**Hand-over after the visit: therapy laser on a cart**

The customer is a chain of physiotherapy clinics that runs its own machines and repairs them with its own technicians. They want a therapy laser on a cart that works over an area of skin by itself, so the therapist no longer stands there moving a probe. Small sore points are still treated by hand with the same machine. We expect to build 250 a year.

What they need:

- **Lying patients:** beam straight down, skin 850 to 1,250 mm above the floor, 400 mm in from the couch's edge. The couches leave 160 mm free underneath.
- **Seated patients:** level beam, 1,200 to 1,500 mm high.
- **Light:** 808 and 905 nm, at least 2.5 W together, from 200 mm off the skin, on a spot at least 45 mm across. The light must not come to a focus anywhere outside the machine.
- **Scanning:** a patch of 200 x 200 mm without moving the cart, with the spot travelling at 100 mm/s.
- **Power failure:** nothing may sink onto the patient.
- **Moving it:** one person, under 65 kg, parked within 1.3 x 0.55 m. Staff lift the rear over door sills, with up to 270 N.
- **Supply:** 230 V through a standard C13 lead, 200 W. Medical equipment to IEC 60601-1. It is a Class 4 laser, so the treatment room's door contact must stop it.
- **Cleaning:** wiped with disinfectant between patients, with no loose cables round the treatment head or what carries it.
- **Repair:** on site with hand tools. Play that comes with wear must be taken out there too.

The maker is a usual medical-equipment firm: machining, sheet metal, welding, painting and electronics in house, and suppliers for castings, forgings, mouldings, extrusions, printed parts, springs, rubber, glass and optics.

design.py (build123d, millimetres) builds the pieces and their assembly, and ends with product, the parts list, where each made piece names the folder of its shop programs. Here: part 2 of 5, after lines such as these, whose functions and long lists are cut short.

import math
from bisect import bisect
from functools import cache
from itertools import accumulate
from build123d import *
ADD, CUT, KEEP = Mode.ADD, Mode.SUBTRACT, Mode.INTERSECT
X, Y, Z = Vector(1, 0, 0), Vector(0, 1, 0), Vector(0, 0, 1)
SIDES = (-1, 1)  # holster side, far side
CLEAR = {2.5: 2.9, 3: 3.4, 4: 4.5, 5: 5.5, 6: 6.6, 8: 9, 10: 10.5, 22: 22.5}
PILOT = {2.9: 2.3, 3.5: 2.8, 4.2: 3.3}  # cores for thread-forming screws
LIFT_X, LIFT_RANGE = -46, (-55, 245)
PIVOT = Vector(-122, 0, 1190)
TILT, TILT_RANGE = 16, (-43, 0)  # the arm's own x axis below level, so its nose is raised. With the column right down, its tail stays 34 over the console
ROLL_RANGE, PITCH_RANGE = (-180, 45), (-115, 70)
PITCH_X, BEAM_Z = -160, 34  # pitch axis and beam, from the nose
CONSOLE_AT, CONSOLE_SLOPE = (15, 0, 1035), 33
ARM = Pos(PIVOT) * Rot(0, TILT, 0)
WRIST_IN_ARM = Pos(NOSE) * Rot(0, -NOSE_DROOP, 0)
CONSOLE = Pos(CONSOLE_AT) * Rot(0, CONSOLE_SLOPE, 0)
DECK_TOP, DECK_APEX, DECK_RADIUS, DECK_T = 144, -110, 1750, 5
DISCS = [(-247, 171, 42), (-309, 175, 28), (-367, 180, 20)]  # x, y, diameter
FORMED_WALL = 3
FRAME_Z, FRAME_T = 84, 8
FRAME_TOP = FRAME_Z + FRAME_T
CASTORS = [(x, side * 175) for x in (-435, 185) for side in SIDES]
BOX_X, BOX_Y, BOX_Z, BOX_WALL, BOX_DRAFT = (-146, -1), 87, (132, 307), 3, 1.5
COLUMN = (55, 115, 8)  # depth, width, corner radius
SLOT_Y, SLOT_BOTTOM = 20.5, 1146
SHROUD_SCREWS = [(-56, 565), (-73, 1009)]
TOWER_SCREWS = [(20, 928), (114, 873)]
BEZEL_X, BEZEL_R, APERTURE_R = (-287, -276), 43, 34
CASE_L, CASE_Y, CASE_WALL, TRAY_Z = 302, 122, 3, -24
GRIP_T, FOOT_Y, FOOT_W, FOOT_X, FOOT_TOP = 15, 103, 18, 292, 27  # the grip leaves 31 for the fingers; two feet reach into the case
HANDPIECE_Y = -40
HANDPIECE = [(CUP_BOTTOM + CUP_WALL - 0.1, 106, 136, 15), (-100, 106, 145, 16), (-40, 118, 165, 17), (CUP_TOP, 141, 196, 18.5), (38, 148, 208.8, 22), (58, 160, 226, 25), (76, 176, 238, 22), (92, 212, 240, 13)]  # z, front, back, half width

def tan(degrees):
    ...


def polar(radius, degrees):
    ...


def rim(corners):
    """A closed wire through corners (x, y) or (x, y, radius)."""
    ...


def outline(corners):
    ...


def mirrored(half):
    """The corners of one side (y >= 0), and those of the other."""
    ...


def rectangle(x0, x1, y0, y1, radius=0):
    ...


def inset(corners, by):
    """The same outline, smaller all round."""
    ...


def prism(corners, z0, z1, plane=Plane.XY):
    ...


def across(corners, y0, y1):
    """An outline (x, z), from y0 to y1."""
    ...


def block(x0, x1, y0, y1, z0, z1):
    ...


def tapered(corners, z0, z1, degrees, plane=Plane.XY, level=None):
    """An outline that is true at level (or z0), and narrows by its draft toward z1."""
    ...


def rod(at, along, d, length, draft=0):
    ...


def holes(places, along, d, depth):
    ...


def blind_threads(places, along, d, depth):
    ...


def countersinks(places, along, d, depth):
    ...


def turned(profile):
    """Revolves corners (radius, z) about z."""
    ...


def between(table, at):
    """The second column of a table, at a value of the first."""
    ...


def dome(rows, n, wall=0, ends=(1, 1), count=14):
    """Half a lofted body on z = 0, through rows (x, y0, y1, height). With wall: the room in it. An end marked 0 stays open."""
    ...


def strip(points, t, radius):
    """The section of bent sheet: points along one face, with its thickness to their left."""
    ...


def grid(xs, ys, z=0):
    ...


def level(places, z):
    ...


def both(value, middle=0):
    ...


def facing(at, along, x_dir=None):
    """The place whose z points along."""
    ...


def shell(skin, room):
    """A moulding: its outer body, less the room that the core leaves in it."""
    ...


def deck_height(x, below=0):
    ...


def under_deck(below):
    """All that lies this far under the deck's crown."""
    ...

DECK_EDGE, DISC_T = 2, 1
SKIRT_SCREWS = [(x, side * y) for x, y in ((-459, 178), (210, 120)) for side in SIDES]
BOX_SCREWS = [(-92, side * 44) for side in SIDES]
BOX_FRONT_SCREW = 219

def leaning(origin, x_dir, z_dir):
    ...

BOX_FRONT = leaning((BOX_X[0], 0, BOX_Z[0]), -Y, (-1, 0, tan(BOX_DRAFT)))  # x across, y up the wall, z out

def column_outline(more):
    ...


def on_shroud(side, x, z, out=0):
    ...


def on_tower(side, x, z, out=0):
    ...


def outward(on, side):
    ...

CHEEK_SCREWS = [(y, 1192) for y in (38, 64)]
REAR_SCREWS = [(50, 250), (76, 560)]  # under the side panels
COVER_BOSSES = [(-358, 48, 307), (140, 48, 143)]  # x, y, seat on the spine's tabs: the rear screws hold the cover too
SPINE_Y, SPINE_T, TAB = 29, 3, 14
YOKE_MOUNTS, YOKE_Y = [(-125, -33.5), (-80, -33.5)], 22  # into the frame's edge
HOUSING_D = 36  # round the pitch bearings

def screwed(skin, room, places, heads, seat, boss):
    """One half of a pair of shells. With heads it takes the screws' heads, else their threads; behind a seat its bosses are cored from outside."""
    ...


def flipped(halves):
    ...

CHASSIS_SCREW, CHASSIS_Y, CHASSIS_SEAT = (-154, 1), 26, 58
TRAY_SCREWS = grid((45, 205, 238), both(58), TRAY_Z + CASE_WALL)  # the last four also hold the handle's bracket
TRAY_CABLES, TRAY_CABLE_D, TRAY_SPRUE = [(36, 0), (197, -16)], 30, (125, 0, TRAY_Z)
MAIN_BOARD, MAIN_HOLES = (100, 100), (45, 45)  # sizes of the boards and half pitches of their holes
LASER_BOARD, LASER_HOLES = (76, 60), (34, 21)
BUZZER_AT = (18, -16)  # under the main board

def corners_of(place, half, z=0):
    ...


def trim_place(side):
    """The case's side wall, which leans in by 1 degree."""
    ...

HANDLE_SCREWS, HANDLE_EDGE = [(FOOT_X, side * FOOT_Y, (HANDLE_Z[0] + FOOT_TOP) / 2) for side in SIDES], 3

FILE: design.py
def make_handle_bracket():
    """It leads the handle's load past the plastic case, into the tower"""
    floor, wing, (x, y) = TRAY_Z + CASE_WALL, FOOT_Y + FOOT_W / 2, TRAY_CABLES[1]
    with BuildPart() as bracket:
        add(across(strip([(195, floor), (FOOT_X, floor), (FOOT_X, FOOT_TOP + 1)], BRACKET_T, 3), -wing, wing))
        add([block(190, 300, side * 92, side * 120, floor, -4) for side in SIDES], mode=CUT)
        add(prism(rectangle(180, x + 21, *both(22, y), 8), floor, floor + BRACKET_T), mode=CUT)
        holes(TRAY_SCREWS[2:], Z, CLEAR[5] + 0.5, BRACKET_T)
        holes(HANDLE_SCREWS, -X, CLEAR[6], BRACKET_T)
    return bracket.part


HANDPIECE_AT = trim_place(-1) * Location(Plane((0, HANDPIECE_Y, 0), Z, Y))  # x along it, z out from its seam
HANDPIECE_SCREWS = [(-60, 135), (30, 186)]
HANDPIECE_GRILLE = range(40, 62, 5)  # slots across the front of its head
HANDPIECE_CREASE = [(38, 186, 2), (64, 181, 2), (58, 194, 8)]  # a raised flash on each cheek
TRIGGER_AT = facing((-20, 123, 0), (0.37, -0.93, 0))  # under the forefinger
NOZZLE_AT = facing((HANDPIECE[0][0], 121, 0), -X)
BOOT_AT = facing((84, 224, 0), (0.6, 0.8, 0), Z)
CRADLE_T, SOURCE_CRADLE, BOOT_CRADLE = 1.2, (-40, 0, 4), (0.1, 20, 3)  # from, to, half spread: ribs back the source's shoulder and the boot's collar


def cradle(place, start, end, spread):
    """Two ribs in a shell, along a round part that lies in its seam."""
    plane = Plane(place.position, Plane(place).z_dir, Z)
    return [tapered(rectangle(start, end, *both(CRADLE_T / 2, y)), -2, 20, -0.5, plane, level=spread) for y in both(spread)]


@cache
def handpiece_bodies():
    with BuildPart() as room:
        add(dome(HANDPIECE, 2.8, 2, count=18))
        add(cradle(NOZZLE_AT, *SOURCE_CRADLE) + cradle(BOOT_AT, *BOOT_CRADLE), mode=CUT)
        add([NOZZLE_AT * rod((0, 0, 1), -Z, 18.2, 5), NOZZLE_AT * rod((0, 0, 0), -Z, 14.2, 45), BOOT_AT * rod((0, 0, 0), Z, 10.2, 30), TRIGGER_AT * rod((0, 0, -6), Z, 12.2, 12)])
        add([tapered(rectangle(x - 1, x + 1, 130, between(HANDPIECE, x) + 9, 0.9), -1, 13, 1.5) for x in HANDPIECE_GRILLE])
    with BuildPart() as skin:
        add(dome(HANDPIECE, 2.8, count=18))
        add(Solid.make_loft([Plane.XY.offset(z) * rim(inset(HANDPIECE_CREASE, by)) for z, by in ((16, -2), (26, 1.5))], True).intersect(dome([(x, a - 1, b + 1, half + 1) for x, a, b, half in HANDPIECE], 2.8, count=18)).solids())
    return skin.part, room.part


def handpiece_right_halves():
    return screwed(*handpiece_bodies(), HANDPIECE_SCREWS, False, 0, 6.5)


def handpiece_left_halves():
    return flipped(screwed(*handpiece_bodies(), HANDPIECE_SCREWS, True, 4, 9))


def make_handpiece_shell_right():
    return shell(*handpiece_right_halves())


def make_handpiece_shell_left():
    return shell(*handpiece_left_halves())


# ---- Base frame
BASE_PLATE = [(222, 188, 12), (-400, 200, 600), (-468, 192, 10), (-468, 165, 10), (-180, 128, 12)]
RIB_X, RIB_Y, RIB_T = (-410, 160), 184, 6
DECK_BOSSES, DECK_BOSS_D = grid(both(215, DECK_APEX), both(154), FRAME_TOP), 18
BALLAST_X, BALLAST_Y, BALLAST_T = (128, 202), 140, 15
BALLAST_SCREWS = grid((150, 180), both(110), FRAME_TOP + BALLAST_T)
POSTS, POST_D, FOOT_Z, FOOT_T = grid((-110, -20), both(69), FRAME_TOP), 18, 166, 8
TOWER_FOOT_T = 6
TOWER_BOLTS = grid((26, 90), both(54), FRAME_TOP + TOWER_FOOT_T)
PANEL_T, PANEL_Y, PANEL_RECESS = 2, 59, 9
PANEL_SCREWS = grid((-118,), both(24), FRAME_TOP + PANEL_T)
BASE_EARTH = facing((-100, 0, FRAME_TOP), Z, Y)


def make_base_plate():
    with BuildPart() as plate:
        add(prism(mirrored(BASE_PLATE), FRAME_Z, FRAME_TOP))
        add([prism(rectangle(-140, 70, side * 120 - 18, side * 120 + 18, 12), FRAME_Z, FRAME_TOP) for side in SIDES], mode=CUT)
        for places, d in ((CASTORS, CLEAR[10]), (TOWER_BOLTS + BALLAST_SCREWS, 8), (SKIRT_SCREWS + PANEL_SCREWS, 5), ([BASE_EARTH.position], 4), (DECK_BOSSES, CLEAR[5])):
            holes(level(places, FRAME_TOP), -Z, d, FRAME_T)
        countersinks(level(POSTS, FRAME_Z), Z, 8, FRAME_T)
    return plate.part


def make_base_rib():
    with BuildPart() as rib:
        add(block(*RIB_X, *both(RIB_T / 2), FRAME_TOP, DECK_TOP))
        add(under_deck(DECK_T + 0.4), mode=KEEP)
    return rib.part


def make_ballast():
    with BuildPart() as ballast:
        add(prism(rectangle(*BALLAST_X, -BALLAST_Y, BALLAST_Y, 8), FRAME_TOP, FRAME_TOP + BALLAST_T))
        holes(BALLAST_SCREWS, -Z, CLEAR[8], BALLAST_T)
    return ballast.part


DECK_BOSS_H = deck_height(DECK_BOSSES[0][0], DECK_T) - FRAME_TOP - 0.06
DECK_BOSS_MITRE = math.degrees(math.asin((DECK_APEX - DECK_BOSSES[0][0]) / (DECK_RADIUS - DECK_T)))


def make_deck_boss():
    with BuildPart() as boss:
        add(rod((0, 0, 0), Z, DECK_BOSS_D, DECK_BOSS_H + 5))
        split(bisect_by=Plane((0, 0, DECK_BOSS_H), z_dir=(-tan(DECK_BOSS_MITRE), 0, 1)), keep=Keep.BOTTOM)
        holes([(0, 0, 0)], Z, PILOT[4.2], 20)
    return boss.part


def disc(d):
    with BuildPart() as pad:
        add(rod((0, 0, 0), Z, d, DISC_T))
    return pad.part


def make_deck_disc_large():
    return disc(DISCS[0][2])


def make_deck_disc_middle():
    return disc(DISCS[1][2])


def make_deck_disc_small():
    return disc(DISCS[2][2])


# ---- Connector panel
PANEL = BOX_FRONT.offset(-PANEL_RECESS)
INLET_AT, INLET, INLET_SCREWS = Location(PANEL) * Pos(-16, 30), (47, 27), 29  # IEC 60320 C14 with switch and fuses
INTERLOCK_AT, PEDAL_AT, EARTH_AT = Location(PANEL) * Pos(41, 36), Location(PANEL) * Pos(28, 19.5), Location(PANEL) * Pos(-30, 120, -PANEL_T)
PANEL_STANDOFF = Location(PANEL) * Pos(0, BOX_FRONT_SCREW - BOX_Z[0], -PANEL_T)
STANDOFF_D, CLINCH_D = {3: 4.2, 4: 7.1}, {3: 4.2, 4: 5.4, 5: 6.4}  # holes for what is pressed into sheet


def make_connector_panel():
    top, face = BOX_Z[1] - BOX_WALL, lambda z: PANEL.origin.X + (z - PANEL.origin.Z) * tan(BOX_DRAFT)
    with BuildPart() as panel:
        add(across(strip([(-82, top), (face(top), top), (face(FRAME_TOP), FRAME_TOP), (-109, FRAME_TOP)], PANEL_T, 2), -PANEL_Y, PANEL_Y))
        add(prism(rectangle(-34, 34, top - 16, top + 9, 3), -150, -70, Plane.YZ), mode=CUT)
        add([block(-150, -100, side * 45, side * 70, FRAME_TOP - 1, FRAME_TOP + 14) for side in SIDES], mode=CUT)
        holes(PANEL_SCREWS, -Z, CLEAR[5], PANEL_T)
        holes(level(BOX_SCREWS, top), -Z, CLINCH_D[4], PANEL_T)
        add(INLET_AT * prism(rectangle(*both(INLET[0] / 2 + 0.3), *both(INLET[1] / 2 + 0.3), 1), -3, 1), mode=CUT)
        for place, d in [(INLET_AT * Pos(x, 0), CLINCH_D[3]) for x in both(INLET_SCREWS)] + [(INTERLOCK_AT, 16.2), (PEDAL_AT, 8.2), (EARTH_AT, 4), (PANEL_STANDOFF, STANDOFF_D[4])]:
            add(place * rod((0, 0, -3), Z, d, 6), mode=CUT)
    return panel.part


INNER_Z, CAP_T, COLLAR_T, TOP_Z, TOP_T = (FOOT_Z + FOOT_T, 868), 12, 10, 935, 8
OUTER_Z = (507, TOP_Z)
INNER_PORTS = grid(both(18.5, LIFT_X), both(48.5))
OUTER_PORTS = grid(both(22, LIFT_X), both(68))
GEAR_SCREWS = [(-26, 24), (-26, -24), (-58, -32)]
INNER_VOID = mirrored([(LIFT_X + 24.5, 41, 2), (LIFT_X + 11, 41, 5), (LIFT_X + 11, 54.5, 2), (LIFT_X - 11, 54.5, 2), (LIFT_X - 11, 41, 5), (LIFT_X - 24.5, 41, 2)])
FIN_X = both(4.5, SHROUD_SCREWS[0][0])
OUTER_SECTION = mirrored([(LIFT_X + 33.5, 66, 3), (LIFT_X + 27, 74.5, 4), (LIFT_X + 15, 74.5, 3), (LIFT_X + 15, 63.5, 2), (FIN_X[1], 63.5, 2), *[(x, on_shroud(1, x, 0, -FORMED_WALL).Y - 0.02, 0.6) for x in FIN_X[::-1]],
                          (FIN_X[0], 74.5, 2), (LIFT_X - 27, 74.5, 4), (LIFT_X - 33.5, 66, 3)])
NUT_Z, NUT_LOCK = INNER_Z[1] - LIFT_RANGE[1], (14, 0, 8)  # the nut's shoulder, and from there the set screw that keeps it in the push tube
CLIP_AT, MAGNET_AT = facing((LIFT_X + 33.5, 20, 545), X, -Y), facing((LIFT_X + 33.5, -55, 640), X, -Y)
CAP_SINK, WASHER_T, POST_THREAD = (18, 6.5), 1.6, 16
THRUST_SEAT = (26.1, 2)  # diameter and depth, for the axial bearing 12 x 26 x 9
# Cap and collar are each two halves. With the column lowered, these are pushed sideways against the tube, on a feeler strip, and screwed tight in their wide holes.
GLIDE_PLAY, GLIDE_SPLIT = (0.2, 0.04), 2  # fore and aft, where the arm's weight takes it up, and sideways; the gap between the halves
CAP_HOLE, COLLAR_HOLE = 10, 8
COLLAR = [(-33.5, GLIDE_SPLIT / 2), (-33.5, 76, 8), (33.5, 76, 8), (33.5, GLIDE_SPLIT / 2)]
HALF_PORTS = [[(x - LIFT_X, y, 0) for x, y, _ in ports if y > 0] for ports in (INNER_PORTS, OUTER_PORTS)]  # of cap and collar, from the column's axis


def make_post():
    length = FOOT_Z - FRAME_TOP
    with BuildPart() as post:
        turned([(3.4, 0), (POST_D / 2 - 0.5, 0), (POST_D / 2, 0.5), (POST_D / 2, length - 0.5), (POST_D / 2 - 0.5, length), (3.4, length)])
        for z, way in ((0, Z), (length, -Z)):
            holes([(0, 0, z)], way, 8, POST_THREAD)
    return post.part


def make_column_foot():
    with BuildPart() as foot:
        add(prism(mirrored([(-8, 80, 10), (-122, 80, 10), (-122, 58, 10), (-86, 58, 10)]), FOOT_Z, FOOT_Z + FOOT_T))
        for places, d in ((POSTS + INNER_PORTS, CLEAR[8]), (GEAR_SCREWS, 5), ([(LIFT_X, 0)], 13)):
            holes(level(places, FOOT_Z), Z, d, FOOT_T)
        holes([(LIFT_X, 0, FOOT_Z + FOOT_T)], -Z, *THRUST_SEAT)
    return foot.part


def make_inner_tube():
    with BuildPart() as tube:
        add(prism(column_outline(0), *INNER_Z))
        add(prism(INNER_VOID, *INNER_Z), mode=CUT)
        holes(level(INNER_PORTS, INNER_Z[0]), Z, 6.8, INNER_Z[1] - INNER_Z[0])
        holes(level(INNER_PORTS, INNER_Z[0]), Z, 8, 26)
        holes(level(INNER_PORTS, INNER_Z[1]), -Z, 8, 26)
    return tube.part


def make_outer_tube():
    with BuildPart() as tube:
        add(prism(OUTER_SECTION, *OUTER_Z))
        add(prism(column_outline(3), *OUTER_Z), mode=CUT)
        holes(level(OUTER_PORTS, OUTER_Z[0]), Z, 5, OUTER_Z[1] - OUTER_Z[0])
        holes(level(OUTER_PORTS, OUTER_Z[0]), Z, 6, 20)
        holes(level(OUTER_PORTS, OUTER_Z[1]), -Z, 6, 20)
        for side in SIDES:
            blind_threads([on_shroud(side, *SHROUD_SCREWS[0], -FORMED_WALL)], -outward(on_shroud, side), 4, 10)
        holes([CLIP_AT.position], -X, 3, 3)
    return tube.part


def glide_face(more, way):
    """Half the outline of a tube's face, this much larger than the column, with the glide's play to the outside (1) or inside (-1)."""
    depth, width, radius = COLUMN
    x, y = depth / 2 + more + way * GLIDE_PLAY[0], width / 2 + more + way * GLIDE_PLAY[1]
    corner = radius + more - way * 0.6  # the corners run free
    return [(-x, GLIDE_SPLIT / 2), (-x, y, corner), (x, y, corner), (x, GLIDE_SPLIT / 2)]


CAP_FACE, COLLAR_FACE, CAP_BORE = glide_face(3, -1), glide_face(0, 1), 30


def make_glide_cap():
    """One half. It stands on z = 0."""
    with BuildPart() as cap:
        add(prism(CAP_FACE, 0, CAP_T))
        chamfer(cap.edges().group_by(Axis.Z)[-1], 0.8)
        holes([(0, 0, CAP_T)], -Z, CAP_BORE, CAP_T)
        holes(level(HALF_PORTS[0], CAP_T), -Z, CAP_HOLE, CAP_T)
        holes(level(HALF_PORTS[0], CAP_T), -Z, *CAP_SINK)
    return cap.part


def make_glide_collar():
    """One half. It hangs under z = 0."""
    with BuildPart() as collar:
        add(prism(COLLAR, -COLLAR_T, 0))
        add(prism(COLLAR_FACE, -COLLAR_T, 0), mode=CUT)
        holes(HALF_PORTS[1], -Z, COLLAR_HOLE, COLLAR_T)
    return collar.part


def make_push_tube():
    with BuildPart() as tube:
        add(rod((0, 0, 0), Z, 28, TOP_Z - NUT_Z))
        holes([(0, 0, 0)], Z, 20, TOP_Z - NUT_Z)
        for z, way in ((0, Z), (TOP_Z - NUT_Z, -Z)):
            holes([(0, 0, z)], way, 22, 20)
            holes([(0, 0, z)], way, 20.5, 25)
        holes([NUT_LOCK], -X, 3, 5)
    return tube.part


TOP_BACK, FORK_T, NECK_Y = -16.5, 5, 14
FORK = [(-112, TOP_Z + TOP_T), (-112, 990, 60), (-163, 1140, 40), (-163, 1200, 40), (-131, 1242, 30), (-22, 1184, 8), (-22, TOP_Z + TOP_T)]
CRANK, CRANK_ANGLE = 80, -14
CRANK_AT = Vector(polar(CRANK, CRANK_ANGLE)[0], 0, polar(CRANK, CRANK_ANGLE)[1])
ROD_EYE = (ARM * Pos(CRANK_AT)).position
FOOT_EYE, EYE_D, STOP_PIN_D = Vector(ROD_EYE.X, 0, 964), 10, 8
STOP_PIN_R, STOP_PIN_ANGLE, STOP_MARGIN = 29, 34, 4  # the slot ends this many degrees past the range, 4 mm of stroke after the actuator's end switches act
ACTUATOR_FOOT_W = 27
EYE_BOSS = (22, 16, SLOT_Y - ACTUATOR_FOOT_W / 2 - 0.3)  # diameter, spigot, height over the cheek: two of them flank the actuator's foot, and the push tube's plug passes between them
POT_SCREWS = [PIVOT + Vector(way * 15.5, SLOT_Y + FORK_T, -way * 15.5) for way in SIDES]
BACK_T = 1.5
BACK_SCREWS = grid((TOP_BACK + BACK_T,), both(56), TOP_Z + TOP_T / 2)
HARNESS_Y = 34
COUPLING_AT = facing((-52, SLOT_Y + FORK_T, 1008), Y, (polar(1, 120)[0], 0, polar(1, 120)[1]))  # the harness parts here; its x runs along the cable
COUPLING_SCREW = COUPLING_AT * Pos(0, -11)
NECK_FRONT = leaning(Vector(-polar(45, 13.2)[0], 0, polar(45, 13.2)[1]), -Y, (-1, 0, tan(13.2)))  # y up along it
STRIP_SCREWS = [NECK_FRONT.from_local_coords((y, 134, 0)) for y in both(10)]
NECK_BOLTS, NECK_DOWELS = [(14, 120), (72, 120), (19, 140), (72, 140)], [(30, 130), (59, 130)]
PACKER_X, PACKER_Z = (4, 84), (112, 148)


def make_top_plate():
    with BuildPart() as plate:
        notch = [(TOP_BACK, HARNESS_Y - 7), (TOP_BACK - 24, HARNESS_Y - 7, 6), (TOP_BACK - 24, HARNESS_Y + 7, 6), (TOP_BACK, HARNESS_Y + 7)]
        add(prism([(TOP_BACK, -78, 3), *notch, (TOP_BACK, 78, 3), (-90, 78, 10), (-120, 36, 10), (-120, -36, 10), (-90, -78, 10)], TOP_Z, TOP_Z + TOP_T))
        holes(level(OUTER_PORTS, TOP_Z), Z, CLEAR[6], TOP_T)
        holes([(LIFT_X, 0, TOP_Z)], Z, CLEAR[22], TOP_T)
        # With the column lowered, the glide cap's screws are reached through these; the front ones also let in a blade and the feeler strip
        holes(level(INNER_PORTS[2:], TOP_Z), Z, 8, TOP_T)
        add([prism(rectangle(-80, -55, *both(8.5, side * 48.5), 4), TOP_Z, TOP_Z + TOP_T) for side in SIDES], mode=CUT)
        blind_threads([(TOP_BACK, y, z) for _, y, z in BACK_SCREWS], -X, 4, 8)
    return plate.part


def make_fork_cheek():
    first = STOP_PIN_ANGLE - TILT - TILT_RANGE[1] - STOP_MARGIN
    with BuildPart() as cheek:
        with BuildSketch(Plane.XZ):
            add(outline(FORK))
            add(outline([(-98, 1030, 10), (-42, 1030, 10), (-42, 1124, 10), (-132, 1124, 10)]), mode=CUT)
            with Locations((PIVOT.X, PIVOT.Z)):
                Circle(23 / 2, mode=CUT)
                SlotArc(Edge.make_circle(STOP_PIN_R, start_angle=first, end_angle=first + TILT_RANGE[1] - TILT_RANGE[0] + 2 * STOP_MARGIN), STOP_PIN_D + 0.6, mode=CUT)
            for at, d in [(ROD_EYE, 22), (FOOT_EYE, EYE_BOSS[1] + 0.3), *[(at, 3) for at in (*POT_SCREWS, COUPLING_SCREW.position)]]:
                with Locations((at.X, at.Z)):
                    Circle(d / 2, mode=CUT)
        extrude(amount=FORK_T / 2, both=True)
    return cheek.part


def make_back_panel():
    flank = lambda side, x: (x, on_shroud(side, x, 0, -FORMED_WALL).Y)
    low, back = TOP_Z + 0.5, TOP_BACK + BACK_T
    with BuildPart() as panel:
        add(prism(strip([flank(-1, -90), flank(-1, back), flank(1, back), flank(1, -90)], BACK_T, 1.5), low, 1198))
        for side in SIDES:
            add(block(-100, 0, side * 76, side * 90, 900, 985), mode=CUT)
            add(block(-100, 0, side * 74, side * 90, 1182, 1210), mode=CUT)
            add(across([(-100, 1022), (-70, 1022), (-34, 1182), (-100, 1182)], *sorted((side * 76, side * 90))), mode=CUT)
            holes([on_shroud(side, *SHROUD_SCREWS[1])], -outward(on_shroud, side), CLINCH_D[4], 6)
            holes([(back, side * y, z) for y, z in CHEEK_SCREWS], -X, CLINCH_D[3], BACK_T)
        add(prism(rectangle(*both(SLOT_Y + 3.5), 1180, 1210, 3), -30, 0, Plane.YZ), mode=CUT)
        add(prism(rectangle(*both(7, HARNESS_Y), 920, 962, 5), -30, 0, Plane.YZ), mode=CUT)
        holes(BACK_SCREWS, -X, CLEAR[4], BACK_T)
    return panel.part


NECK = [*[(*tuple(NECK_FRONT.from_local_coords((0, up, 0)))[::2], r) for up, r in ((143, 3), (-42, 36))],
        (CRANK_AT.X + 11, CRANK_AT.Z - 11, 11), (CRANK_AT.X + 11, CRANK_AT.Z + 14, 20), (70, 36, 30), (86, 72, 40), (86, 150, 4)]
TONGUE, TONGUE_Y = rectangle(52, 130, -70, 8, 7.5), 4  # for the actuator's clevis
SPACER_SEAT = (32, 2)  # diameter and depth
NECK_GROOVE = 12  # for the cables, as deep as it is wide
TILT_STOP = polar(STOP_PIN_R, STOP_PIN_ANGLE)


def make_neck():
    with BuildPart() as neck:
        add(across(NECK, -NECK_Y, NECK_Y))
        add([across(TONGUE, *sorted((side * TONGUE_Y, side * NECK_Y))) for side in SIDES], mode=CUT)
        add(NECK_FRONT * block(*both(NECK_GROOVE / 2), -70, 170, -NECK_GROOVE, 1), mode=CUT)
        for (x, z), d in [((0, 0), 20), ((CRANK_AT.X, CRANK_AT.Z), EYE_D), (TILT_STOP, STOP_PIN_D), *[(at, CLEAR[6]) for at in NECK_BOLTS], *[(at, 6) for at in NECK_DOWELS]]:
            holes([(x, -NECK_Y, z)], Y, d, 2 * NECK_Y)
        for side in SIDES:
            holes([(0, side * NECK_Y, 0)], Y * -side, *SPACER_SEAT)
            add(rod((0, side * (NECK_Y - SPACER_SEAT[1]), 0), Y * -side, 21.6, 0.8, 45), mode=CUT)
        blind_threads(STRIP_SCREWS, -NECK_FRONT.z_dir, 3, 7)
        holes([(0, 0, -33)], Z, 6, 24)  # set screw on the pin's flat
    return neck.part


def make_neck_strip():
    with BuildPart() as cover:
        add(prism(rectangle(-NECK_Y, NECK_Y, 14, 139.5, 1.5), 0, 2))
        holes(grid(both(10), (134,)), Z, CLEAR[3], 2)
    return cover.part


BUSH_L, BUSH_FLANGE = 5.5, 1.5
PIN_END, CLIP_GROOVE = SLOT_Y + FORK_T + 5, (SLOT_Y + BUSH_L + 0.3, 1.3, 19)  # from the middle, width, diameter: DIN 471
PIN_D, PIN_TIP = 19.96, 11
PIN_FLATS = [(9, -5, 5), (1.5, PIN_END + 2, PIN_END + 12)]  # for the set screw and the potentiometer: height, from, to


def make_pivot_pin():
    near, width, d = CLIP_GROOVE
    end = [(PIN_D / 2, near), (d / 2, near), (d / 2, near + width), (PIN_D / 2, near + width), (PIN_D / 2, PIN_END - 1), (PIN_D / 2 - 1, PIN_END)]
    with BuildPart() as pin:
        turned([(0, -PIN_END), *[(x, -z) for x, z in end[::-1]], *end, (3, PIN_END), (3, PIN_END + PIN_TIP - 0.5), (2.5, PIN_END + PIN_TIP), (0, PIN_END + PIN_TIP)])
        add([block(-12, 12, y, 12, first, last) for y, first, last in PIN_FLATS], mode=CUT)
    return pin.part


def ring(inner, outer, length, edge=0.3):
    with BuildPart() as spacer:
        turned([(inner / 2, 0), (outer / 2 - edge, 0), (outer / 2, edge), (outer / 2, length - edge), (outer / 2 - edge, length), (inner / 2, length)] if edge else rectangle(inner / 2, outer / 2, 0, length))
    return spacer.part


PIVOT_SPACER = (20.3, SPACER_SEAT[0] + 0.08, SLOT_Y - NECK_Y - BUSH_FLANGE - 0.15 + SPACER_SEAT[1])  # pressed into the neck


def make_pivot_spacer():
    return ring(*PIVOT_SPACER, 0.6)


def make_eye_boss():
    """Its spigot lies under z = 0, in the cheek."""
    d, spigot, high = EYE_BOSS
    bore, low = EYE_D / 2 + 0.015, -FORK_T
    with BuildPart() as boss:
        turned([(bore, low), (spigot / 2 - 0.5, low), (spigot / 2, low + 0.5), (spigot / 2, 0), (d / 2, 0), (d / 2, high - 1), (d / 2 - 1, high), (bore, high)])
    return boss.part


def make_neck_packer():
    with BuildPart() as packer:
        add(block(*PACKER_X, 0, SPINE_Y - NECK_Y, *PACKER_Z))
        holes([(x, 0, z) for x, z in NECK_BOLTS + NECK_DOWELS], Y, CLEAR[6], SPINE_Y - NECK_Y)
    return packer.part


# ---- Arm and wrist
HOUSING_X, HOUSING_Z, ROLL_BEARING, PITCH_BEARING = (15, 76), 28, (25, 42, 9), (15, 24, 5)  # 6905 and 6802

HOUSING, HOUSING_BORE = [(SPINE_Y, -HOUSING_Z, 2), (SPINE_Y, HOUSING_Z, 2), (-SPINE_Y, HOUSING_Z, 2), (-SPINE_Y, -HOUSING_Z, 2), (-13, -40, 2), (13, -40, 2)], 36  # its keel carries the encoder
HOUSING_SCREWS = [(x, z) for x in (27, 57) for z in both(21)]
HOUSING_DOWELS, DOWEL_DEPTH = [(37, 21), (47, -21)], 8
PLATE_SCREWS = [(HOUSING_X[1], y, z) for y in both(23) for z in both(22)]
ROLL_STOPS = [(HOUSING_X[0], *polar(24.5, 90 + end + side * 15.5)) for side, end in zip(SIDES, ROLL_RANGE)]  # the pin meets them 4 degrees past the range
BELT_PITCH, SMALL_TEETH, LARGE_TEETH, ROLL_BELT, PITCH_BELT = 2, 16, 80, 110, 175  # GT2; teeth of each belt
NEMA_HOLES, NEMA_PILOT, PLATE_T = 15.5, 22, 3  # NEMA 17
SCAN_BOARD, SCAN_HOLES = (86, 60), (39, 26)
SCAN_AT = facing((-165, SPINE_Y + 10, 226), Y, X)
FLANGE_X, FLANGE_SCREWS = (4, 11), [(y, z) for y in both(15) for z in (-11, 15)]
SPINDLE_END, SPINDLE_BORE, SPINDLE_FLANGE = 106, 16, 56
SPINDLE_STEP, SPINDLE_THREAD, SPINDLE_FLAT = (80, 22), 11.5, (10.2, 90, 95)  # the pulley's shoulder and seat; length of M22 x 1.5; the flat's height, from, to
YOKE_ARM_Z, MOTOR_SEAT_Z = (-37, -30), (-33, -25)
PITCH_HOUSING_Z, TRUNNION_Z, CHASSIS_T = (YOKE_ARM_Z[1], -10), (-56.5, -2), 6
# Each wrist axis has an absolute encoder: a magnetic ring, and a reader whose x points away from it.
RING_T, RING_W, READER_GAP, READER_EAR, READER_HOLES = 2.4, 7, 0.5, 3, [(4, y, 0) for y in both(8.5)]
ROLL_READER = facing((HOUSING_X[0], 0, -SPINDLE_FLANGE / 2 - RING_T - READER_GAP), -X, -Z)
PITCH_READER = facing((PITCH_X + HOUSING_D / 2 + RING_T + READER_GAP, 0, TRUNNION_Z[1]), -Z, X)
ROLL_READER_SCREWS, PITCH_READER_SCREWS = ([(reader * Pos(at)).position for at in READER_HOLES] for reader in (ROLL_READER, PITCH_READER))
CLIP_POST, YOKE_CLIP_SCREWS = 12, [(-75, -18.5, YOKE_ARM_Z[0]), (-115, -11, YOKE_ARM_Z[0])]  # two clips keep the head's cable off the belt; the second stands on a post and holds it clear under the belt's edge


def belt_span(teeth):
    """The distance between the pulleys that a belt of so many teeth gives."""
    large, small, span = LARGE_TEETH * BELT_PITCH / math.tau, SMALL_TEETH * BELT_PITCH / math.tau, teeth * BELT_PITCH / 3
    for _ in range(30):
        lean = math.asin((large - small) / span)
        span += (teeth * BELT_PITCH - 2 * span * math.cos(lean) - large * (math.pi + 2 * lean) - small * (math.pi - 2 * lean)) / 2
    return span


ROLL_MOTOR = facing((HOUSING_X[1], 0, belt_span(ROLL_BELT)), X, Z)
PITCH_MOTOR = facing((PITCH_X + belt_span(PITCH_BELT), 0, MOTOR_SEAT_Z[1]), -Z, Y)


def in_arm(x, z):
    at = (WRIST_IN_ARM * Pos(x, 0, z)).position
    return at.X, at.Z


CABLE_WAYS, GROMMET = [(-85, 206), (-250, 240)], (40, 32)  # hole, bore
SPINE_DOWELS, SPINE_PLAY = [*[(at, 6) for at in NECK_DOWELS], *[(in_arm(*at), 4) for at in HOUSING_DOWELS]], 0.08  # they set the beam's direction


def spine(side):
    (x1, _, z1), (x2, _, z2) = COVER_BOSSES
    bend = 2 * SPINE_T
    edge = [(x2 + TAB, 111, 6), (2, 111, 10), (-120, 184, 60), (*in_arm(HOUSING_X[1], -HOUSING_Z), 40), (*in_arm(HOUSING_X[0] + 2, -HOUSING_Z), 5), (x1 - TAB, z1 - bend - 8, 20), (x1 - TAB, z1 - bend),
            (x1 + TAB, z1 - bend), (x1 + TAB, z1 - bend - 4), (-240, 286, 100), (-112, 258, 100), (-10, 218, 100), (84, 150, 20), (x2 - TAB, z2 - bend - 4), (x2 - TAB, z2 - bend), (x2 + TAB, z2 - bend)]
    with BuildPart() as plate:
        add(across(edge, SPINE_Y, SPINE_Y + SPINE_T))
        for x, y, z in COVER_BOSSES:
            add(prism(strip([(y + 9, z), (SPINE_Y, z), (SPINE_Y, z - bend - 1)], SPINE_T, SPINE_T), x - TAB, x + TAB, Plane.YZ))
            holes([(x, y, z)], -Z, CLEAR[5], SPINE_T)
        holes([(x, SPINE_Y, z) for x, z in NECK_BOLTS], Y, CLEAR[6], SPINE_T)
        holes([(in_arm(x, z)[0], SPINE_Y, in_arm(x, z)[1]) for x, z in HOUSING_SCREWS], Y, CLEAR[5], SPINE_T)
        holes([(x, SPINE_Y, z) for x, z in CABLE_WAYS], Y, GROMMET[0], SPINE_T)
        for (x, z), d in SPINE_DOWELS:
            holes([(x, SPINE_Y, z)], Y, d + SPINE_PLAY, SPINE_T)
        if side > 0:
            holes([p.position for p in corners_of(SCAN_AT, SCAN_HOLES)], -Y, STANDOFF_D[3], 12)
        else:
            mirror(about=Plane.XZ, mode=Mode.REPLACE)
    return plate.part


def make_spine_left():
    return spine(-1)


def make_spine_right():
    return spine(1)


def make_roll_housing():
    front, back = HOUSING_X
    with BuildPart() as housing:
        add(prism(HOUSING, front, back, Plane.YZ))
        holes([(back, 0, 0)], -X, HOUSING_BORE, back - front)
        holes([(back, 0, 0)], -X, ROLL_BEARING[1], back - front - 2)
        add(rod((back, 0, 0), -X, ROLL_BEARING[1] + 1, 0.5, 45), mode=CUT)
        blind_threads(PLATE_SCREWS, -X, 4, 8)
        blind_threads(ROLL_STOPS + ROLL_READER_SCREWS, X, 3, 7)
        for side in SIDES:
            blind_threads([(x, side * SPINE_Y, z) for x, z in HOUSING_SCREWS], Y * -side, 5, 10)
            holes([(x, side * SPINE_Y, z) for x, z in HOUSING_DOWELS], Y * -side, 4, DOWEL_DEPTH + 1)
    return housing.part


ROLL_SPACER = (37, ROLL_BEARING[1] - 0.2, HOUSING_X[1] - HOUSING_X[0] - 2 - 2 * ROLL_BEARING[2])
PITCH_SPACER = (21.5, PITCH_BEARING[1] - 0.2, PITCH_HOUSING_Z[1] - PITCH_HOUSING_Z[0] + 1 - 2 * PITCH_BEARING[2])


def make_roll_spacer():
    return ring(*ROLL_SPACER)


def make_pitch_spacer():
    return ring(*PITCH_SPACER)


WAVE_H, PITCH_WAVE_H = 1.2, 1  # as fitted
ROLL_SHIM, PITCH_SHIM = (25.2, 35, 4 - WAVE_H), (15.2, 18, 5 - PITCH_WAVE_H)  # between pulley and inner ring


def make_roll_pulley_spacer():
    """Its nose bears on the inner ring alone, its back on the wave washer."""
    inner, outer, length = ROLL_SHIM
    with BuildPart() as spacer:
        turned([(inner / 2, 0), (outer / 2 - 0.3, 0), (outer / 2, 0.3), (outer / 2, length - 0.8), (15, length - 0.8), (15, length), (inner / 2, length)])
    return spacer.part


def make_pitch_pulley_spacer():
    return ring(*PITCH_SHIM)


def make_motor_plate():
    back, high = HOUSING_X[1], ROLL_MOTOR.position.Z
    with BuildPart() as plate:
        with BuildSketch(Plane.YZ.offset(back)):
            add(outline(rectangle(-28, 28, -28, high + 23, 4)))
            Circle(37 / 2, mode=CUT)
            with Locations((0, high)):
                SlotCenterToCenter(2, NEMA_PILOT + 0.4, rotation=90, mode=CUT)  # the motor slides to tighten the belt
                with GridLocations(2 * NEMA_HOLES, 2 * NEMA_HOLES, 2, 2):
                    SlotCenterToCenter(2, CLEAR[3], rotation=90, mode=CUT)
        extrude(amount=PLATE_T)
        holes(PLATE_SCREWS, X, CLEAR[4], PLATE_T)
    return plate.part


ALONG_ROLL = Rot(0, 90, 0)  # a turned piece's z along the roll axis
SPINDLE_PIN = (-24, 0)


def make_spindle():
    (front, back), r, seat, pilot = FLANGE_X, ROLL_BEARING[0] / 2, HOUSING_X[0] + 2, SPINDLE_PILOT / 2 - 0.02
    bore, flange, (step, end) = SPINDLE_BORE / 2, SPINDLE_FLANGE / 2, SPINDLE_STEP
    with BuildPart() as spindle:
        turned([(bore, 2), (bore + 1, 1), (pilot - 0.5, 1), (pilot, 1.5), (pilot, front), (flange - 0.5, front), (flange, front + 0.5), (flange, back - 0.5), (flange - 0.5, back), (14.5, back), (14.5, seat), (r, seat),
                (r, step - 0.5), (r - 0.5, step), (end / 2, step), (end / 2, SPINDLE_END - 1), (end / 2 - 1, SPINDLE_END), (bore + 1, SPINDLE_END), (bore, SPINDLE_END - 1)])
        holes([(-z, y, front) for y, z in FLANGE_SCREWS], Z, 4, back - front)
        holes([(*SPINDLE_PIN, front)], Z, 4, back - front)
        add(block(-r, -SPINDLE_FLAT[0], -r, r, *SPINDLE_FLAT[1:]), mode=CUT)
    return spindle.part


PITCH_SCREWS = [polar(15, angle) for angle in (60, 180, 300)]
TRUNNION_SCREWS = [polar(12, angle) for angle in (60, 180, 300)]
TRUNNION_FLAT, TRUNNION_BORE, TRUNNION_PILOT = (6.8, -53, -48), 10, 16  # the flat's height, from, to
TRUNNION_GROOVE = (-55.1, 1.1, 14.3)  # from, width, diameter: DIN 471. The circlip keeps the head on
PITCH_PIN = (15, 0)  # it clocks the head, and meets the stops 3 degrees past the range
PITCH_STOPS = [(*polar(PITCH_PIN[0], end + side * 19.3), PITCH_HOUSING_Z[1]) for side, end in zip(SIDES, PITCH_RANGE)]
YOKE_FRAME = [(FLANGE_X[0], MOTOR_SEAT_Z[0], 2), (FLANGE_X[0], 24, 2), (-4, 24, 2), (-4, MOTOR_SEAT_Z[1], 7.2), (-56.2, MOTOR_SEAT_Z[1], 0.5), (-60, YOKE_ARM_Z[1], 7.2), (PITCH_X - 22, YOKE_ARM_Z[1], 2),
              (PITCH_X - 22, YOKE_ARM_Z[0], 2), (-61, YOKE_ARM_Z[0], 2), (-56.6, MOTOR_SEAT_Z[0], 7.2)]
YOKE_RELIEF, RELIEF_DEPTH = [(-15.5, -45), (-15.5, -27.5, 7.2), (15, -27.5), (15, -45)], 8  # the root's lower corners clear the round cover, and a keel stays between them
SPINDLE_PILOT, TRUNNION_WAY = 24, 21


def make_yoke_frame():
    (low, high), (under, seat), back, motor = YOKE_ARM_Z, MOTOR_SEAT_Z, FLANGE_X[0], PITCH_MOTOR.position.X
    with BuildPart() as frame:
        add(across(YOKE_FRAME, -YOKE_Y, YOKE_Y))
        add([across(YOKE_RELIEF, *both(RELIEF_DEPTH, side * YOKE_Y)) for side in SIDES], mode=CUT)
        holes([(back, 0, 0)], -X, SPINDLE_PILOT, 8)
        holes([(back, y, z) for y, z in FLANGE_SCREWS], -X, CLEAR[4], 8)
        holes([(motor, 0, seat)], -Z, NEMA_PILOT + 1, seat - under)
        holes(grid(both(NEMA_HOLES, motor), both(NEMA_HOLES), seat), -Z, 4.2, seat - under)  # with play, to tighten the belt
        holes([(PITCH_X, 0, high)], -Z, PITCH_BEARING[1], 3)
        holes([(PITCH_X, 0, high)], -Z, TRUNNION_WAY, high - low)
        countersinks([(PITCH_X + x, y, low) for x, y in PITCH_SCREWS], Z, 3, high - low)
        holes(YOKE_CLIP_SCREWS, Z, 3, high - low)
        blind_threads([(x, YOKE_Y, z) for x, z in YOKE_MOUNTS], -Y, 3, 7)
    return frame.part


def make_pitch_housing():
    (low, top), seat, r = PITCH_HOUSING_Z, PITCH_BEARING[1] / 2, HOUSING_D / 2
    with BuildPart() as housing:
        turned([(seat + 0.4, low), (r - 0.4, low), (r, low + 0.4), (r, top - 0.4), (r - 0.4, top), (TRUNNION_WAY / 2, top), (TRUNNION_WAY / 2, top - 2), (seat, top - 2), (seat, low + 0.4)])
        blind_threads(level(PITCH_SCREWS, low), Z, 3, 7)
        blind_threads(PITCH_STOPS, -Z, 3, 7)
    return housing.part


def make_trunnion():
    (low, top), r, seat, (groove, width, d) = TRUNNION_Z, PITCH_BEARING[0] / 2, PITCH_HOUSING_Z[1] - 2, TRUNNION_GROOVE
    bore, flange, pilot = TRUNNION_BORE / 2, HOUSING_D / 2 - 0.2, TRUNNION_PILOT / 2 - 0.02
    with BuildPart() as trunnion:
        turned([(bore, low + 1), (bore + 1, low), (r - 0.4, low), (r, low + 0.4), (r, groove), (d / 2, groove), (d / 2, groove + width), (r, groove + width), (r, seat), (8.8, seat), (8.8, top - 4),
                (flange - 0.4, top - 4), (flange, top - 3.6), (flange, top - 0.4), (flange - 0.4, top), (pilot, top), (pilot, top + 2.5), (pilot - 0.5, top + 3), (bore + 1, top + 3), (bore, top + 2)])
        holes(level([*TRUNNION_SCREWS, PITCH_PIN], top), -Z, 3, 4)
        add(block(TRUNNION_FLAT[0], r, -r, r, *TRUNNION_FLAT[1:]), mode=CUT)
    return trunnion.part


# ---- Optics
BOARD_T, BEZEL_BACK, APERTURE_X = 1.6, -271, -281
# Each source spreads by 25 degrees and stands 13 inside the focus of its lens: 200 off the window, three patches of 42 overlap and fill a circle of 45, and none has a focus in the open.
LENS_D, LENS_T, LENS_EDGE, LENS_CLEAR, BACK_FOCUS = 20, 4.18, 1.6, 18, 37.2  # f 40; its flat face looks at the source
LENS_X, MODULE, MODULE_PROUD = -275.6, (12, 30), 15  # that face; the source's diameter and length, and how far it stands out of the block (at 2 it would be in the focus)
LENS_R = (LENS_D ** 2 / 4 + (LENS_T - LENS_EDGE) ** 2) / 2 / (LENS_T - LENS_EDGE)
LENS_SEAT = LENS_X - LENS_T + LENS_R - math.sqrt(LENS_R ** 2 - LENS_CLEAR ** 2 / 4)  # where its curved face rests in the bezel
BLOCK_X = (LENS_X + BACK_FOCUS + 1, LENS_X + BACK_FOCUS + 34)
TUBE_X, TUBE_MOUTH = (BEZEL_BACK + BOARD_T, BLOCK_X[0]), 16
BEAM = facing((0, 0, BEAM_Z), X, Y)  # x across, y up, z back from the nose
SOURCES = [polar(16, angle) for angle in (90, 210, 330)]
BEZEL_SCREWS = [polar(20, angle) for angle in (30, 150, 270)]
AIMING = [polar(28, angle) for angle in (30, 150, 270)]
FAN_SCREWS, SPACER_H, BOARD_POST = grid(both(16), both(16)), 10, 12  # 40 mm fan
BLOCK_SCREWS = grid((-222, -211), (0,), TRUNNION_Z[1])
CHASSIS_TOP = TRUNNION_Z[1] + CHASSIS_T
HEAD_DRIVER_AT = Pos(-142, 0, CHASSIS_TOP + BOARD_POST)
AIMING_BOARD_D = 72


def finned():
    """The optical block's section."""
    side = [(13, CHASSIS_TOP - BEAM_Z, 0.5), (13, -22, 1)]
    for y, reach in ((-22, 28), (-13.6, 32), (-5.2, 32), (3.2, 32), (11.6, 32), (20, 27)):
        side += [(reach, y, 0.8), (reach, y + 2.6, 0.8)] + ([(24, y + 2.6, 1.5), (24, y + 8.4, 1.5)] if y < 20 else [])
    side += [(9, 22.6, 1), (7, 25.5, 1)]
    return side + [(-x, y, r) for x, y, r in side[::-1]]


def make_optical_block():
    front, back = BLOCK_X
    with BuildPart() as optics:
        add(prism(finned(), front, back))
        holes(level(SOURCES, front), Z, MODULE[0], MODULE[1] - MODULE_PROUD)
        add([rod(at, Z, MODULE[0], 2, 59) for at in level(SOURCES, front + MODULE[1] - MODULE_PROUD)], mode=CUT)  # the drill's point
        holes(level(SOURCES, front), Z, 6, back - front)
        blind_threads(level(BEZEL_SCREWS, front), Z, 3, 8)
        blind_threads(level(FAN_SCREWS, back), -Z, 3, 7)
        blind_threads([(0, CHASSIS_TOP - BEAM_Z, x) for x, _, _ in BLOCK_SCREWS], Y, 4, 8)
    return optics.part


def make_lens_tube():
    """It sets the lenses' distance and shuts the three beams in. The sources' noses locate it."""
    front, back = TUBE_X
    with BuildPart() as tubes:
        add([*(rod(at, Z, TUBE_MOUTH + 3.6, back - front) for at in level(SOURCES, front)), *(rod(at, Z, 8, back - front) for at in level(BEZEL_SCREWS, front)), rod((0, 0, front), Z, 17, back - front)])
        add([Rot(0, 0, math.degrees(math.atan2(y, x))) * block(0, math.hypot(x, y), -1, 1, front, back) for x, y in BEZEL_SCREWS])
        add([Solid.make_cone(TUBE_MOUTH / 2, MODULE[0] / 2 + 0.15, back - front - MODULE_PROUD - 2, Plane(at)) for at in level(SOURCES, front)], mode=CUT)
        holes(level(SOURCES, back), -Z, MODULE[0] + 0.3, MODULE_PROUD + 2)
        holes(level(BEZEL_SCREWS, front), Z, 3.6, back - front)
        holes([(0, 0, front)], Z, 11, back - front)
    return tubes.part


def make_bezel():
    front, shoulder = BEZEL_X
    with BuildPart() as bezel:
        turned([(0, APERTURE_X), (APERTURE_R, APERTURE_X), (APERTURE_R, front + 1.5), (APERTURE_R + 1.5, front), (BEZEL_R - 3.5, front), (BEZEL_R - 1, front + 2.5), (BEZEL_R, shoulder), (37.5, shoulder), (37.5, BEZEL_BACK - 0.5), (37, BEZEL_BACK), (0, BEZEL_BACK)])
        holes(level(SOURCES, BEZEL_BACK), -Z, LENS_D + 0.2, BEZEL_BACK - LENS_SEAT)
        for places, d in ((SOURCES, LENS_CLEAR), (AIMING, 5.1), (BEZEL_SCREWS, CLEAR[3])):
            holes(level(places, BEZEL_BACK), -Z, d, BEZEL_BACK - APERTURE_X)
    return bezel.part


DOWEL_PLAY = 0.03  # over the trunnion's pin


def make_head_chassis():
    low = TRUNNION_Z[1]
    with BuildPart() as chassis:
        add(prism(mirrored([(-103, CHASSIS_Y, 4), (-184, CHASSIS_Y, 10), (-204, 14, 10), (-232, 14, 4)]), low, CHASSIS_TOP))
        holes([(PITCH_X, 0, low)], Z, TRUNNION_PILOT, CHASSIS_T)
        holes([(PITCH_X + PITCH_PIN[0], PITCH_PIN[1], low)], Z, 3 + DOWEL_PLAY, CHASSIS_T)
        holes([(PITCH_X + x, y, low) for x, y in TRUNNION_SCREWS], Z, CLEAR[3], CHASSIS_T)
        holes(level([p.position for p in corners_of(HEAD_DRIVER_AT, LASER_HOLES)] + PITCH_READER_SCREWS, low), Z, 3, CHASSIS_T)
        countersinks(BLOCK_SCREWS, Z, 4, CHASSIS_T)
        for side in SIDES:
            blind_threads([(CHASSIS_SCREW[0], side * CHASSIS_Y, CHASSIS_SCREW[1])], Y * -side, 3, 9)
    return chassis.part


# ---- Tower but for its slot
WEB_X, WEB_T, TOWER_Z = 1, 2, FRAME_TOP + TOWER_FOOT_T
FLANK_X, GUSSET_X, GUSSET_Z = 138, 192, 828
LIP_Y, LIP_Z, LIP_REACH, LIP_FOOT, LIP_T = 61.5, (310, 1005), 12.2, 11.5, 2  # they end 1.3 from the outer tube
BRACKET_T, BRACKET_Y, BRACKET_X = 3, 77, (14, 252)
DUCT_Z, DUCT_Y, DUCT_X, DUCT_T = (190, 800), 44, 59.5, 1.5
DUCT_SCREWS = [(WEB_X + WEB_T + DUCT_T, y, z) for y in both(DUCT_Y + 13) for z in (200, 480, 780)]
TOWER_EARTH, DUCT_CLIP_AT = facing((WEB_X + WEB_T, -10, 165), X, Y), facing((DUCT_X - DUCT_T, HARNESS_Y - 14, 650), -X, -Y)
TOWER_STUDS = [(WEB_X, y, z) for _, y, z in [*DUCT_SCREWS, TOWER_EARTH.position]]
SUPPLY_AT, SUPPLY_HOLES = facing((DUCT_X, 0, 320), X, -Z), (75, 25)
DRIVE_BOARD, DRIVE_HOLES = (120, 80), (55, 34)
DRIVE_AT = facing((DUCT_X - DUCT_T + 10, 0, 660), X, -Z)
LIFT_SENSORS = [facing((WEB_X, MAGNET_AT.position.Y, MAGNET_AT.position.Z + end + 8), -X, -Z) for end in LIFT_RANGE]


def under_bracket(x):
    """The height of the console bracket's underside."""
    at = (CONSOLE * Pos(0, 0, TRAY_Z - BRACKET_T)).position
    return at.Z - (x - at.X) * tan(CONSOLE_SLOPE)


def make_tower_frame():
    flank = lambda side, x: (x, on_tower(side, x, 0, -FORMED_WALL).Y)
    with BuildPart() as frame:
        add(prism(strip([flank(1, 170), flank(1, WEB_X), flank(-1, WEB_X), flank(-1, 170)], WEB_T, 2), TOWER_Z, 1020))
        add(across([(-5, TOWER_Z), (108, TOWER_Z), (108, 150, 50), (FLANK_X, 420, 200), (FLANK_X, under_bracket(FLANK_X)), (10, under_bracket(10)), (-5, under_bracket(10))], -90, 90), mode=KEEP)
        add([prism(window, -5, 10, Plane.YZ) for window in (rectangle(*both(DUCT_Y - 2), 330, 790, 6), rectangle(-30, 30, 80, 128, 6))], mode=CUT)
        holes(TOWER_STUDS, X, 4, WEB_T)
        holes([p.position for p in LIFT_SENSORS], X, 3, WEB_T)
        for side in SIDES:
            holes([on_tower(side, x, z) for x, z in REAR_SCREWS], -outward(on_tower, side), CLINCH_D[3], 6)
            holes([on_tower(side, x, z) for x, z in TOWER_SCREWS], -outward(on_tower, side), STANDOFF_D[4], 6)
    return frame.part


def make_tower_gusset():
    """It props the console bracket's overhang."""
    with BuildPart() as gusset:
        add(across([(FLANK_X, GUSSET_Z), (FLANK_X + 6, GUSSET_Z, 3), (GUSSET_X, under_bracket(GUSSET_X) - 8, 3), (GUSSET_X, under_bracket(GUSSET_X)), (FLANK_X, under_bracket(FLANK_X))], *both(BRACKET_T / 2)))
    return gusset.part


def make_column_lip():
    """A rubber angle on the tower's web. It covers the cables in the gap behind the column."""
    half = (LIP_Z[1] - LIP_Z[0]) / 2
    with BuildPart() as lip:
        add(prism([(0, 0), (0, LIP_FOOT), (-LIP_T, LIP_FOOT), (-LIP_T, LIP_T), (-LIP_REACH, LIP_T), (-LIP_REACH, 0)], -half, half))
    return lip.part


def make_tower_foot():
    with BuildPart() as foot:
        add(prism(rectangle(-0.5, 113, -79, 79, 3), FRAME_TOP, TOWER_Z))
        holes(TOWER_BOLTS, -Z, CLEAR[8], TOWER_FOOT_T)
    return foot.part


def make_console_bracket():
    front, back = BRACKET_X
    with BuildPart() as bracket:
        add(across(strip([(back, TRAY_Z - 65), (back, TRAY_Z), (front, TRAY_Z)], BRACKET_T, 3), -BRACKET_Y, BRACKET_Y))
        holes(level(TRAY_SCREWS, TRAY_Z), -Z, CLINCH_D[5], BRACKET_T)
        holes(level(TRAY_CABLES, TRAY_Z), -Z, TRAY_CABLE_D + 6, BRACKET_T)  # wider than the tray's, whose plastic keeps the cables off the steel
        holes([Vector(TRAY_SPRUE) + Vector(BUZZER_AT) / 2], -Z, 50, BRACKET_T)  # for the tray's sprue and the buzzer's tone
    return bracket.part


def make_cable_duct():
    foot, wall = WEB_X + WEB_T, DUCT_Y
    with BuildPart() as duct:
        add(prism(strip([(foot, wall + 22), (foot, wall), (DUCT_X - DUCT_T, wall), (DUCT_X - DUCT_T, -wall), (foot, -wall), (foot, -wall - 22)], DUCT_T, 1.5), *DUCT_Z))
        holes([*DUCT_SCREWS, LIFT_SENSORS[0].position + X * (WEB_T + DUCT_T)], -X, CLEAR[4], DUCT_T)
        holes([p.position for p in corners_of(SUPPLY_AT, SUPPLY_HOLES)], -X, CLEAR[4], DUCT_T)
        holes([p.position for p in corners_of(DRIVE_AT, DRIVE_HOLES)], -X, STANDOFF_D[3], 12)
        holes([DUCT_CLIP_AT.position], X, CLINCH_D[3], DUCT_T)
        add(prism(rectangle(-34, 34, 735, 785, 12), DUCT_X - 3, DUCT_X + 1, Plane.YZ), mode=CUT)  # the harness comes through here
    return duct.part


# ---- Circuit boards. Their plugs stand at these places on their edges.
DRIVE_PLUGS = {"supply": (60, 23), "lift": (60, 6), "interlock": (60, -11.5), "pedal": (60, -23.5), "harness": (-60, 21), "tilt": (-60, 7.5), "console": (-60, -7), "high sensor": (-60, -22), "low sensor": (-44, -40)}
SCAN_PLUGS = {"harness": (43, 7), "tilt sensor": (43, -8), "roll": (-43, -14.3), "pitch": (-43, 0.8), "head": (-43, 15), "roll encoder": (-26, 30), "right lamp": (-26, -30), "left lamp": (-12, -30)}
MAIN_PLUGS = {"drive": (-50, 0), "handpiece": (50, -16), "key": (50, 12), "stop": (24, 50), "standby": (-24, 50), "screen": (0, -50)}
LASER_PLUGS = {"laser 1": (-22, -30), "laser 2": (-8, -30), "pitch encoder": (23, -30), "laser 3": (-22, 30), "fan": (-11, 30), "aiming": (-3, 30), "bus": (12, 30)}


def board(size, half):
    with BuildPart() as bare:
        add(prism(rectangle(*both(size[0] / 2), *both(size[1] / 2), 2), 0, BOARD_T))
        holes(grid(both(half[0]), both(half[1])), Z, 3.2, BOARD_T)
    return bare.part


def make_main_board():
    return board(MAIN_BOARD, MAIN_HOLES)


def make_drive_board():
    return board(DRIVE_BOARD, DRIVE_HOLES)


def make_scan_board():
    return board(SCAN_BOARD, SCAN_HOLES)


def make_laser_board():
    return board(LASER_BOARD, LASER_HOLES)


AIMING_AT = BEAM * Pos(0, 0, TUBE_X[0]) * Rot(0, 180, 0)


def make_aiming_board():
    with BuildPart() as bare:
        add(rod((0, 0, 0), Z, AIMING_BOARD_D, BOARD_T))
        holes(level(SOURCES, 0), Z, TUBE_MOUTH, BOARD_T)
        holes(level(BEZEL_SCREWS, 0), Z, 3.2, BOARD_T)
    return bare.part


# ---- Bought: screws and other standard parts
HEADS = {"ISO4762": {3: (5.5, 3), 4: (7, 4), 5: (8.5, 5), 6: (10, 6), 8: (13, 8), 10: (16, 10)}, "ISO7380": {3: (5.7, 1.65), 4: (7.6, 2.2), 5: (9.5, 2.75), 8: (14, 4.4)}}  # across, high
NUTS = {4: (7, 5), 6: (10, 7), 8: (13, 9.2)}
CLINCH = {3: (6.3, 1.5), 4: (7.9, 2), 5: (8.7, 2)}
E_CLIPS = {8: (7, 0.9), 10: (8, 1)}  # DIN 6799, by the pin: groove, thickness


def hexagon(across_flats, z0, z1):
    return prism([polar(across_flats / math.sqrt(3), 60 * k) for k in range(6)], z0, z1)


def tube(inner, outer, z0, z1):
    return Solid.extrude(Plane.XY.offset(z0) * Face(Wire.make_circle(outer / 2), [Wire.make_circle(inner / 2)]), Z * (z1 - z0))


def nut(d, across_flats, high):
    with BuildPart() as part:
        add(hexagon(across_flats, 0, high))
        holes([(0, 0, 0)], Z, d, high)
    return part.part


@cache
def standard(name):
    kind, size = name.split()
    d, length = [*map(float, size.lstrip("M").split("x")), 0][:2]
    r, shank = d / 2, [(0, -length), (0.4 * d, -length), (d / 2, 0.1 * d - length)]
    if kind == "ISO10511":
        return nut(d, *NUTS[d])
    with BuildPart() as part:
        if kind in HEADS:
            wide, high = HEADS[kind][d]
            crown = [(wide / 2, 0.9 * high), (0.45 * wide, high)] if kind == "ISO4762" else [(wide / 2, 0.2 * high), (0.42 * wide, 0.7 * high), (0.28 * wide, high)]
            turned([*shank, (r, 0), (wide / 2, 0), *crown, (0, high)])
            add(hexagon((0.8 if kind == "ISO4762" else 0.62) * d, 0.35 * high, high), mode=CUT)
        elif kind in ("ISO10642", "ISO4026"):
            turned([*shank, *([(r, -0.62 * d), (1.12 * d, 0)] if kind == "ISO10642" else [(r, 0)]), (0, 0)])
            add(hexagon(0.5 * d, -0.45 * d, 0), mode=CUT)
        elif kind == "TAPPING":
            turned([(0, -length), (0.1 * d, -length), (r, 0.8 * d - length), (r, 0), (0.95 * d, 0), (0.95 * d, 0.48 * d), (0.62 * d, 0.83 * d), (0, 0.83 * d)])
            add([Rot(0, 0, turn) * block(*both(r), *both(0.1 * d), 0.4 * d, d) for turn in (0, 90)], mode=CUT)
        elif kind in ("ISO2338", "MAGNET"):
            turned([(0, 0), (r - 0.2, 0), (r, 0.2), (r, length - 0.2), (r - 0.2, length), (0, length)])
        elif kind == "ISO7089":
            add(tube(d + 0.4, 2 * d, 0, WASHER_T))
        elif kind == "STANDOFF":
            add(tube(d, STANDOFF_D[d], 0, length))
        elif kind == "CLINCH":
            wide, high = CLINCH[d]
            turned([(r, -0.9), (CLINCH_D[d] / 2, -0.9), (CLINCH_D[d] / 2, 0), (wide / 2, 0), (wide / 2, high), (r, high)])
        elif kind == "STUD":
            turned([(0, 0), (r, 0), (r, length - 0.5), (r - 0.5, length), (0, length)])
        elif kind == "DIN6799":
            add(tube(d, 2 * d, 0, dict(E_CLIPS.values())[d]))
            add(prism([(0, 0), (2 * d, -d), (2 * d, d)], 0, 2), mode=CUT)
        elif kind == "GLAND":
            turned([(3.2, -8), (r, -8), (r, 5.5), (8.35, 5.5), (8.35, 16), (r, 22), (3.2, 22)])
            add(nut(d, 15, 3.5))
        elif kind == "JACK":
            turned([(0, -13), (3.25, -13), (3.25, -8), (4, -8), (4, 0), (5, 0), (5, 2), (r, 2), (r, -7), (0, -7)])
    return part.part


def make_panel_nut():
    return nut(16, 19, 2.5)


def make_jack_nut():
    return nut(8, 10, 2)


def make_gland_nut():
    return nut(12, 17, 5)


SPINDLE_NUT_H = 5


def make_spindle_nut():
    return nut(SPINDLE_STEP[1], 27, SPINDLE_NUT_H)


def make_fan_spacer():
    return ring(3.2, 6, SPACER_H, 0.2)


def make_board_spacer():
    return ring(3.2, 6, BOARD_POST, 0.2)


def make_clip_post():
    return ring(3.2, 6, CLIP_POST, 0.2)


# ---- Bought: castors
WHEEL_D, WHEEL_Y, TRAIL, TYRE_T = 75, (9, 26), 25, 5
AXLE_Z, STEM_NECK, STEM_THREAD = WHEEL_D / 2, 66, 15


def make_castor_stem():
    """It is tapped for a bolt from above."""
    with BuildPart() as stem:
        turned([(0, 44), (6.5, 44), (6.5, 47), (5, 47), (5, STEM_NECK), (7, STEM_NECK), (7, FRAME_Z - 6.5), (11, FRAME_Z - 6.5), (11, FRAME_Z), (0, FRAME_Z)])
        holes([(0, 0, FRAME_Z)], -Z, 10, STEM_THREAD)
    return stem.part


def make_castor_hood():
    with BuildPart() as hood_:
        add(across([(-8, 28, 3), (-12, FRAME_Z - 6.6, 3), (18, FRAME_Z - 6.6, 10), (52, 66, 4), (46, 24, 14)], *both(WHEEL_Y[0] - 0.5)))
        holes([(0, 0, 43.9)], Z, 10.1, 40)
        holes([(0, 0, 43.9)], Z, 13.1, 3.2)
        holes([(0, 0, STEM_NECK - 0.1)], Z, 14.1, 20)
        holes([(TRAIL, -20, AXLE_Z)], Y, 8.1, 40)
    return hood_.part


def make_castor_pedal():
    with BuildPart() as pedal:
        add(across([(40, 69), (44, 75, 2), (60, 71, 3), (63, 58, 2), (57, 57, 2), (49, 60)], *both(7)))
        add(make_castor_hood(), mode=CUT)
    return pedal.part


def make_castor_wheels():
    (near, far), r = WHEEL_Y, WHEEL_D / 2 - TYRE_T
    half = [(4, near), (r, near), (r, far - 1), (r - 1, far), (13.5, far + 1), (13.5, far + 0.4), (13, far + 0.4), (13, far + 1), (0, far + 1.4)]
    with BuildPart() as wheels:
        turned([(x, -z) for x, z in half[::-1]] + half)
    return wheels.part


def make_castor_tyre():
    near, far = WHEEL_Y
    with BuildPart() as tyre:
        turned([(WHEEL_D / 2 - TYRE_T, near), (WHEEL_D / 2, near, 3), (WHEEL_D / 2, far - 1, 3), (WHEEL_D / 2 - TYRE_T, far - 1)])
    return tyre.part


# ---- Bought: lift drive
GEARBOX_Z, WORM_AT = (FOOT_Z - 38, FOOT_Z), (-74, 130)  # the worm's x and z
SCREW_D, SCREW_LEAD, SCREW_TOP, THRUST_H = 16, 4, INNER_Z[1] + 4, 9
ON_LIFT, THRUST_Z = Pos(LIFT_X, 0, 0), INNER_Z[0] - THRUST_SEAT[1]
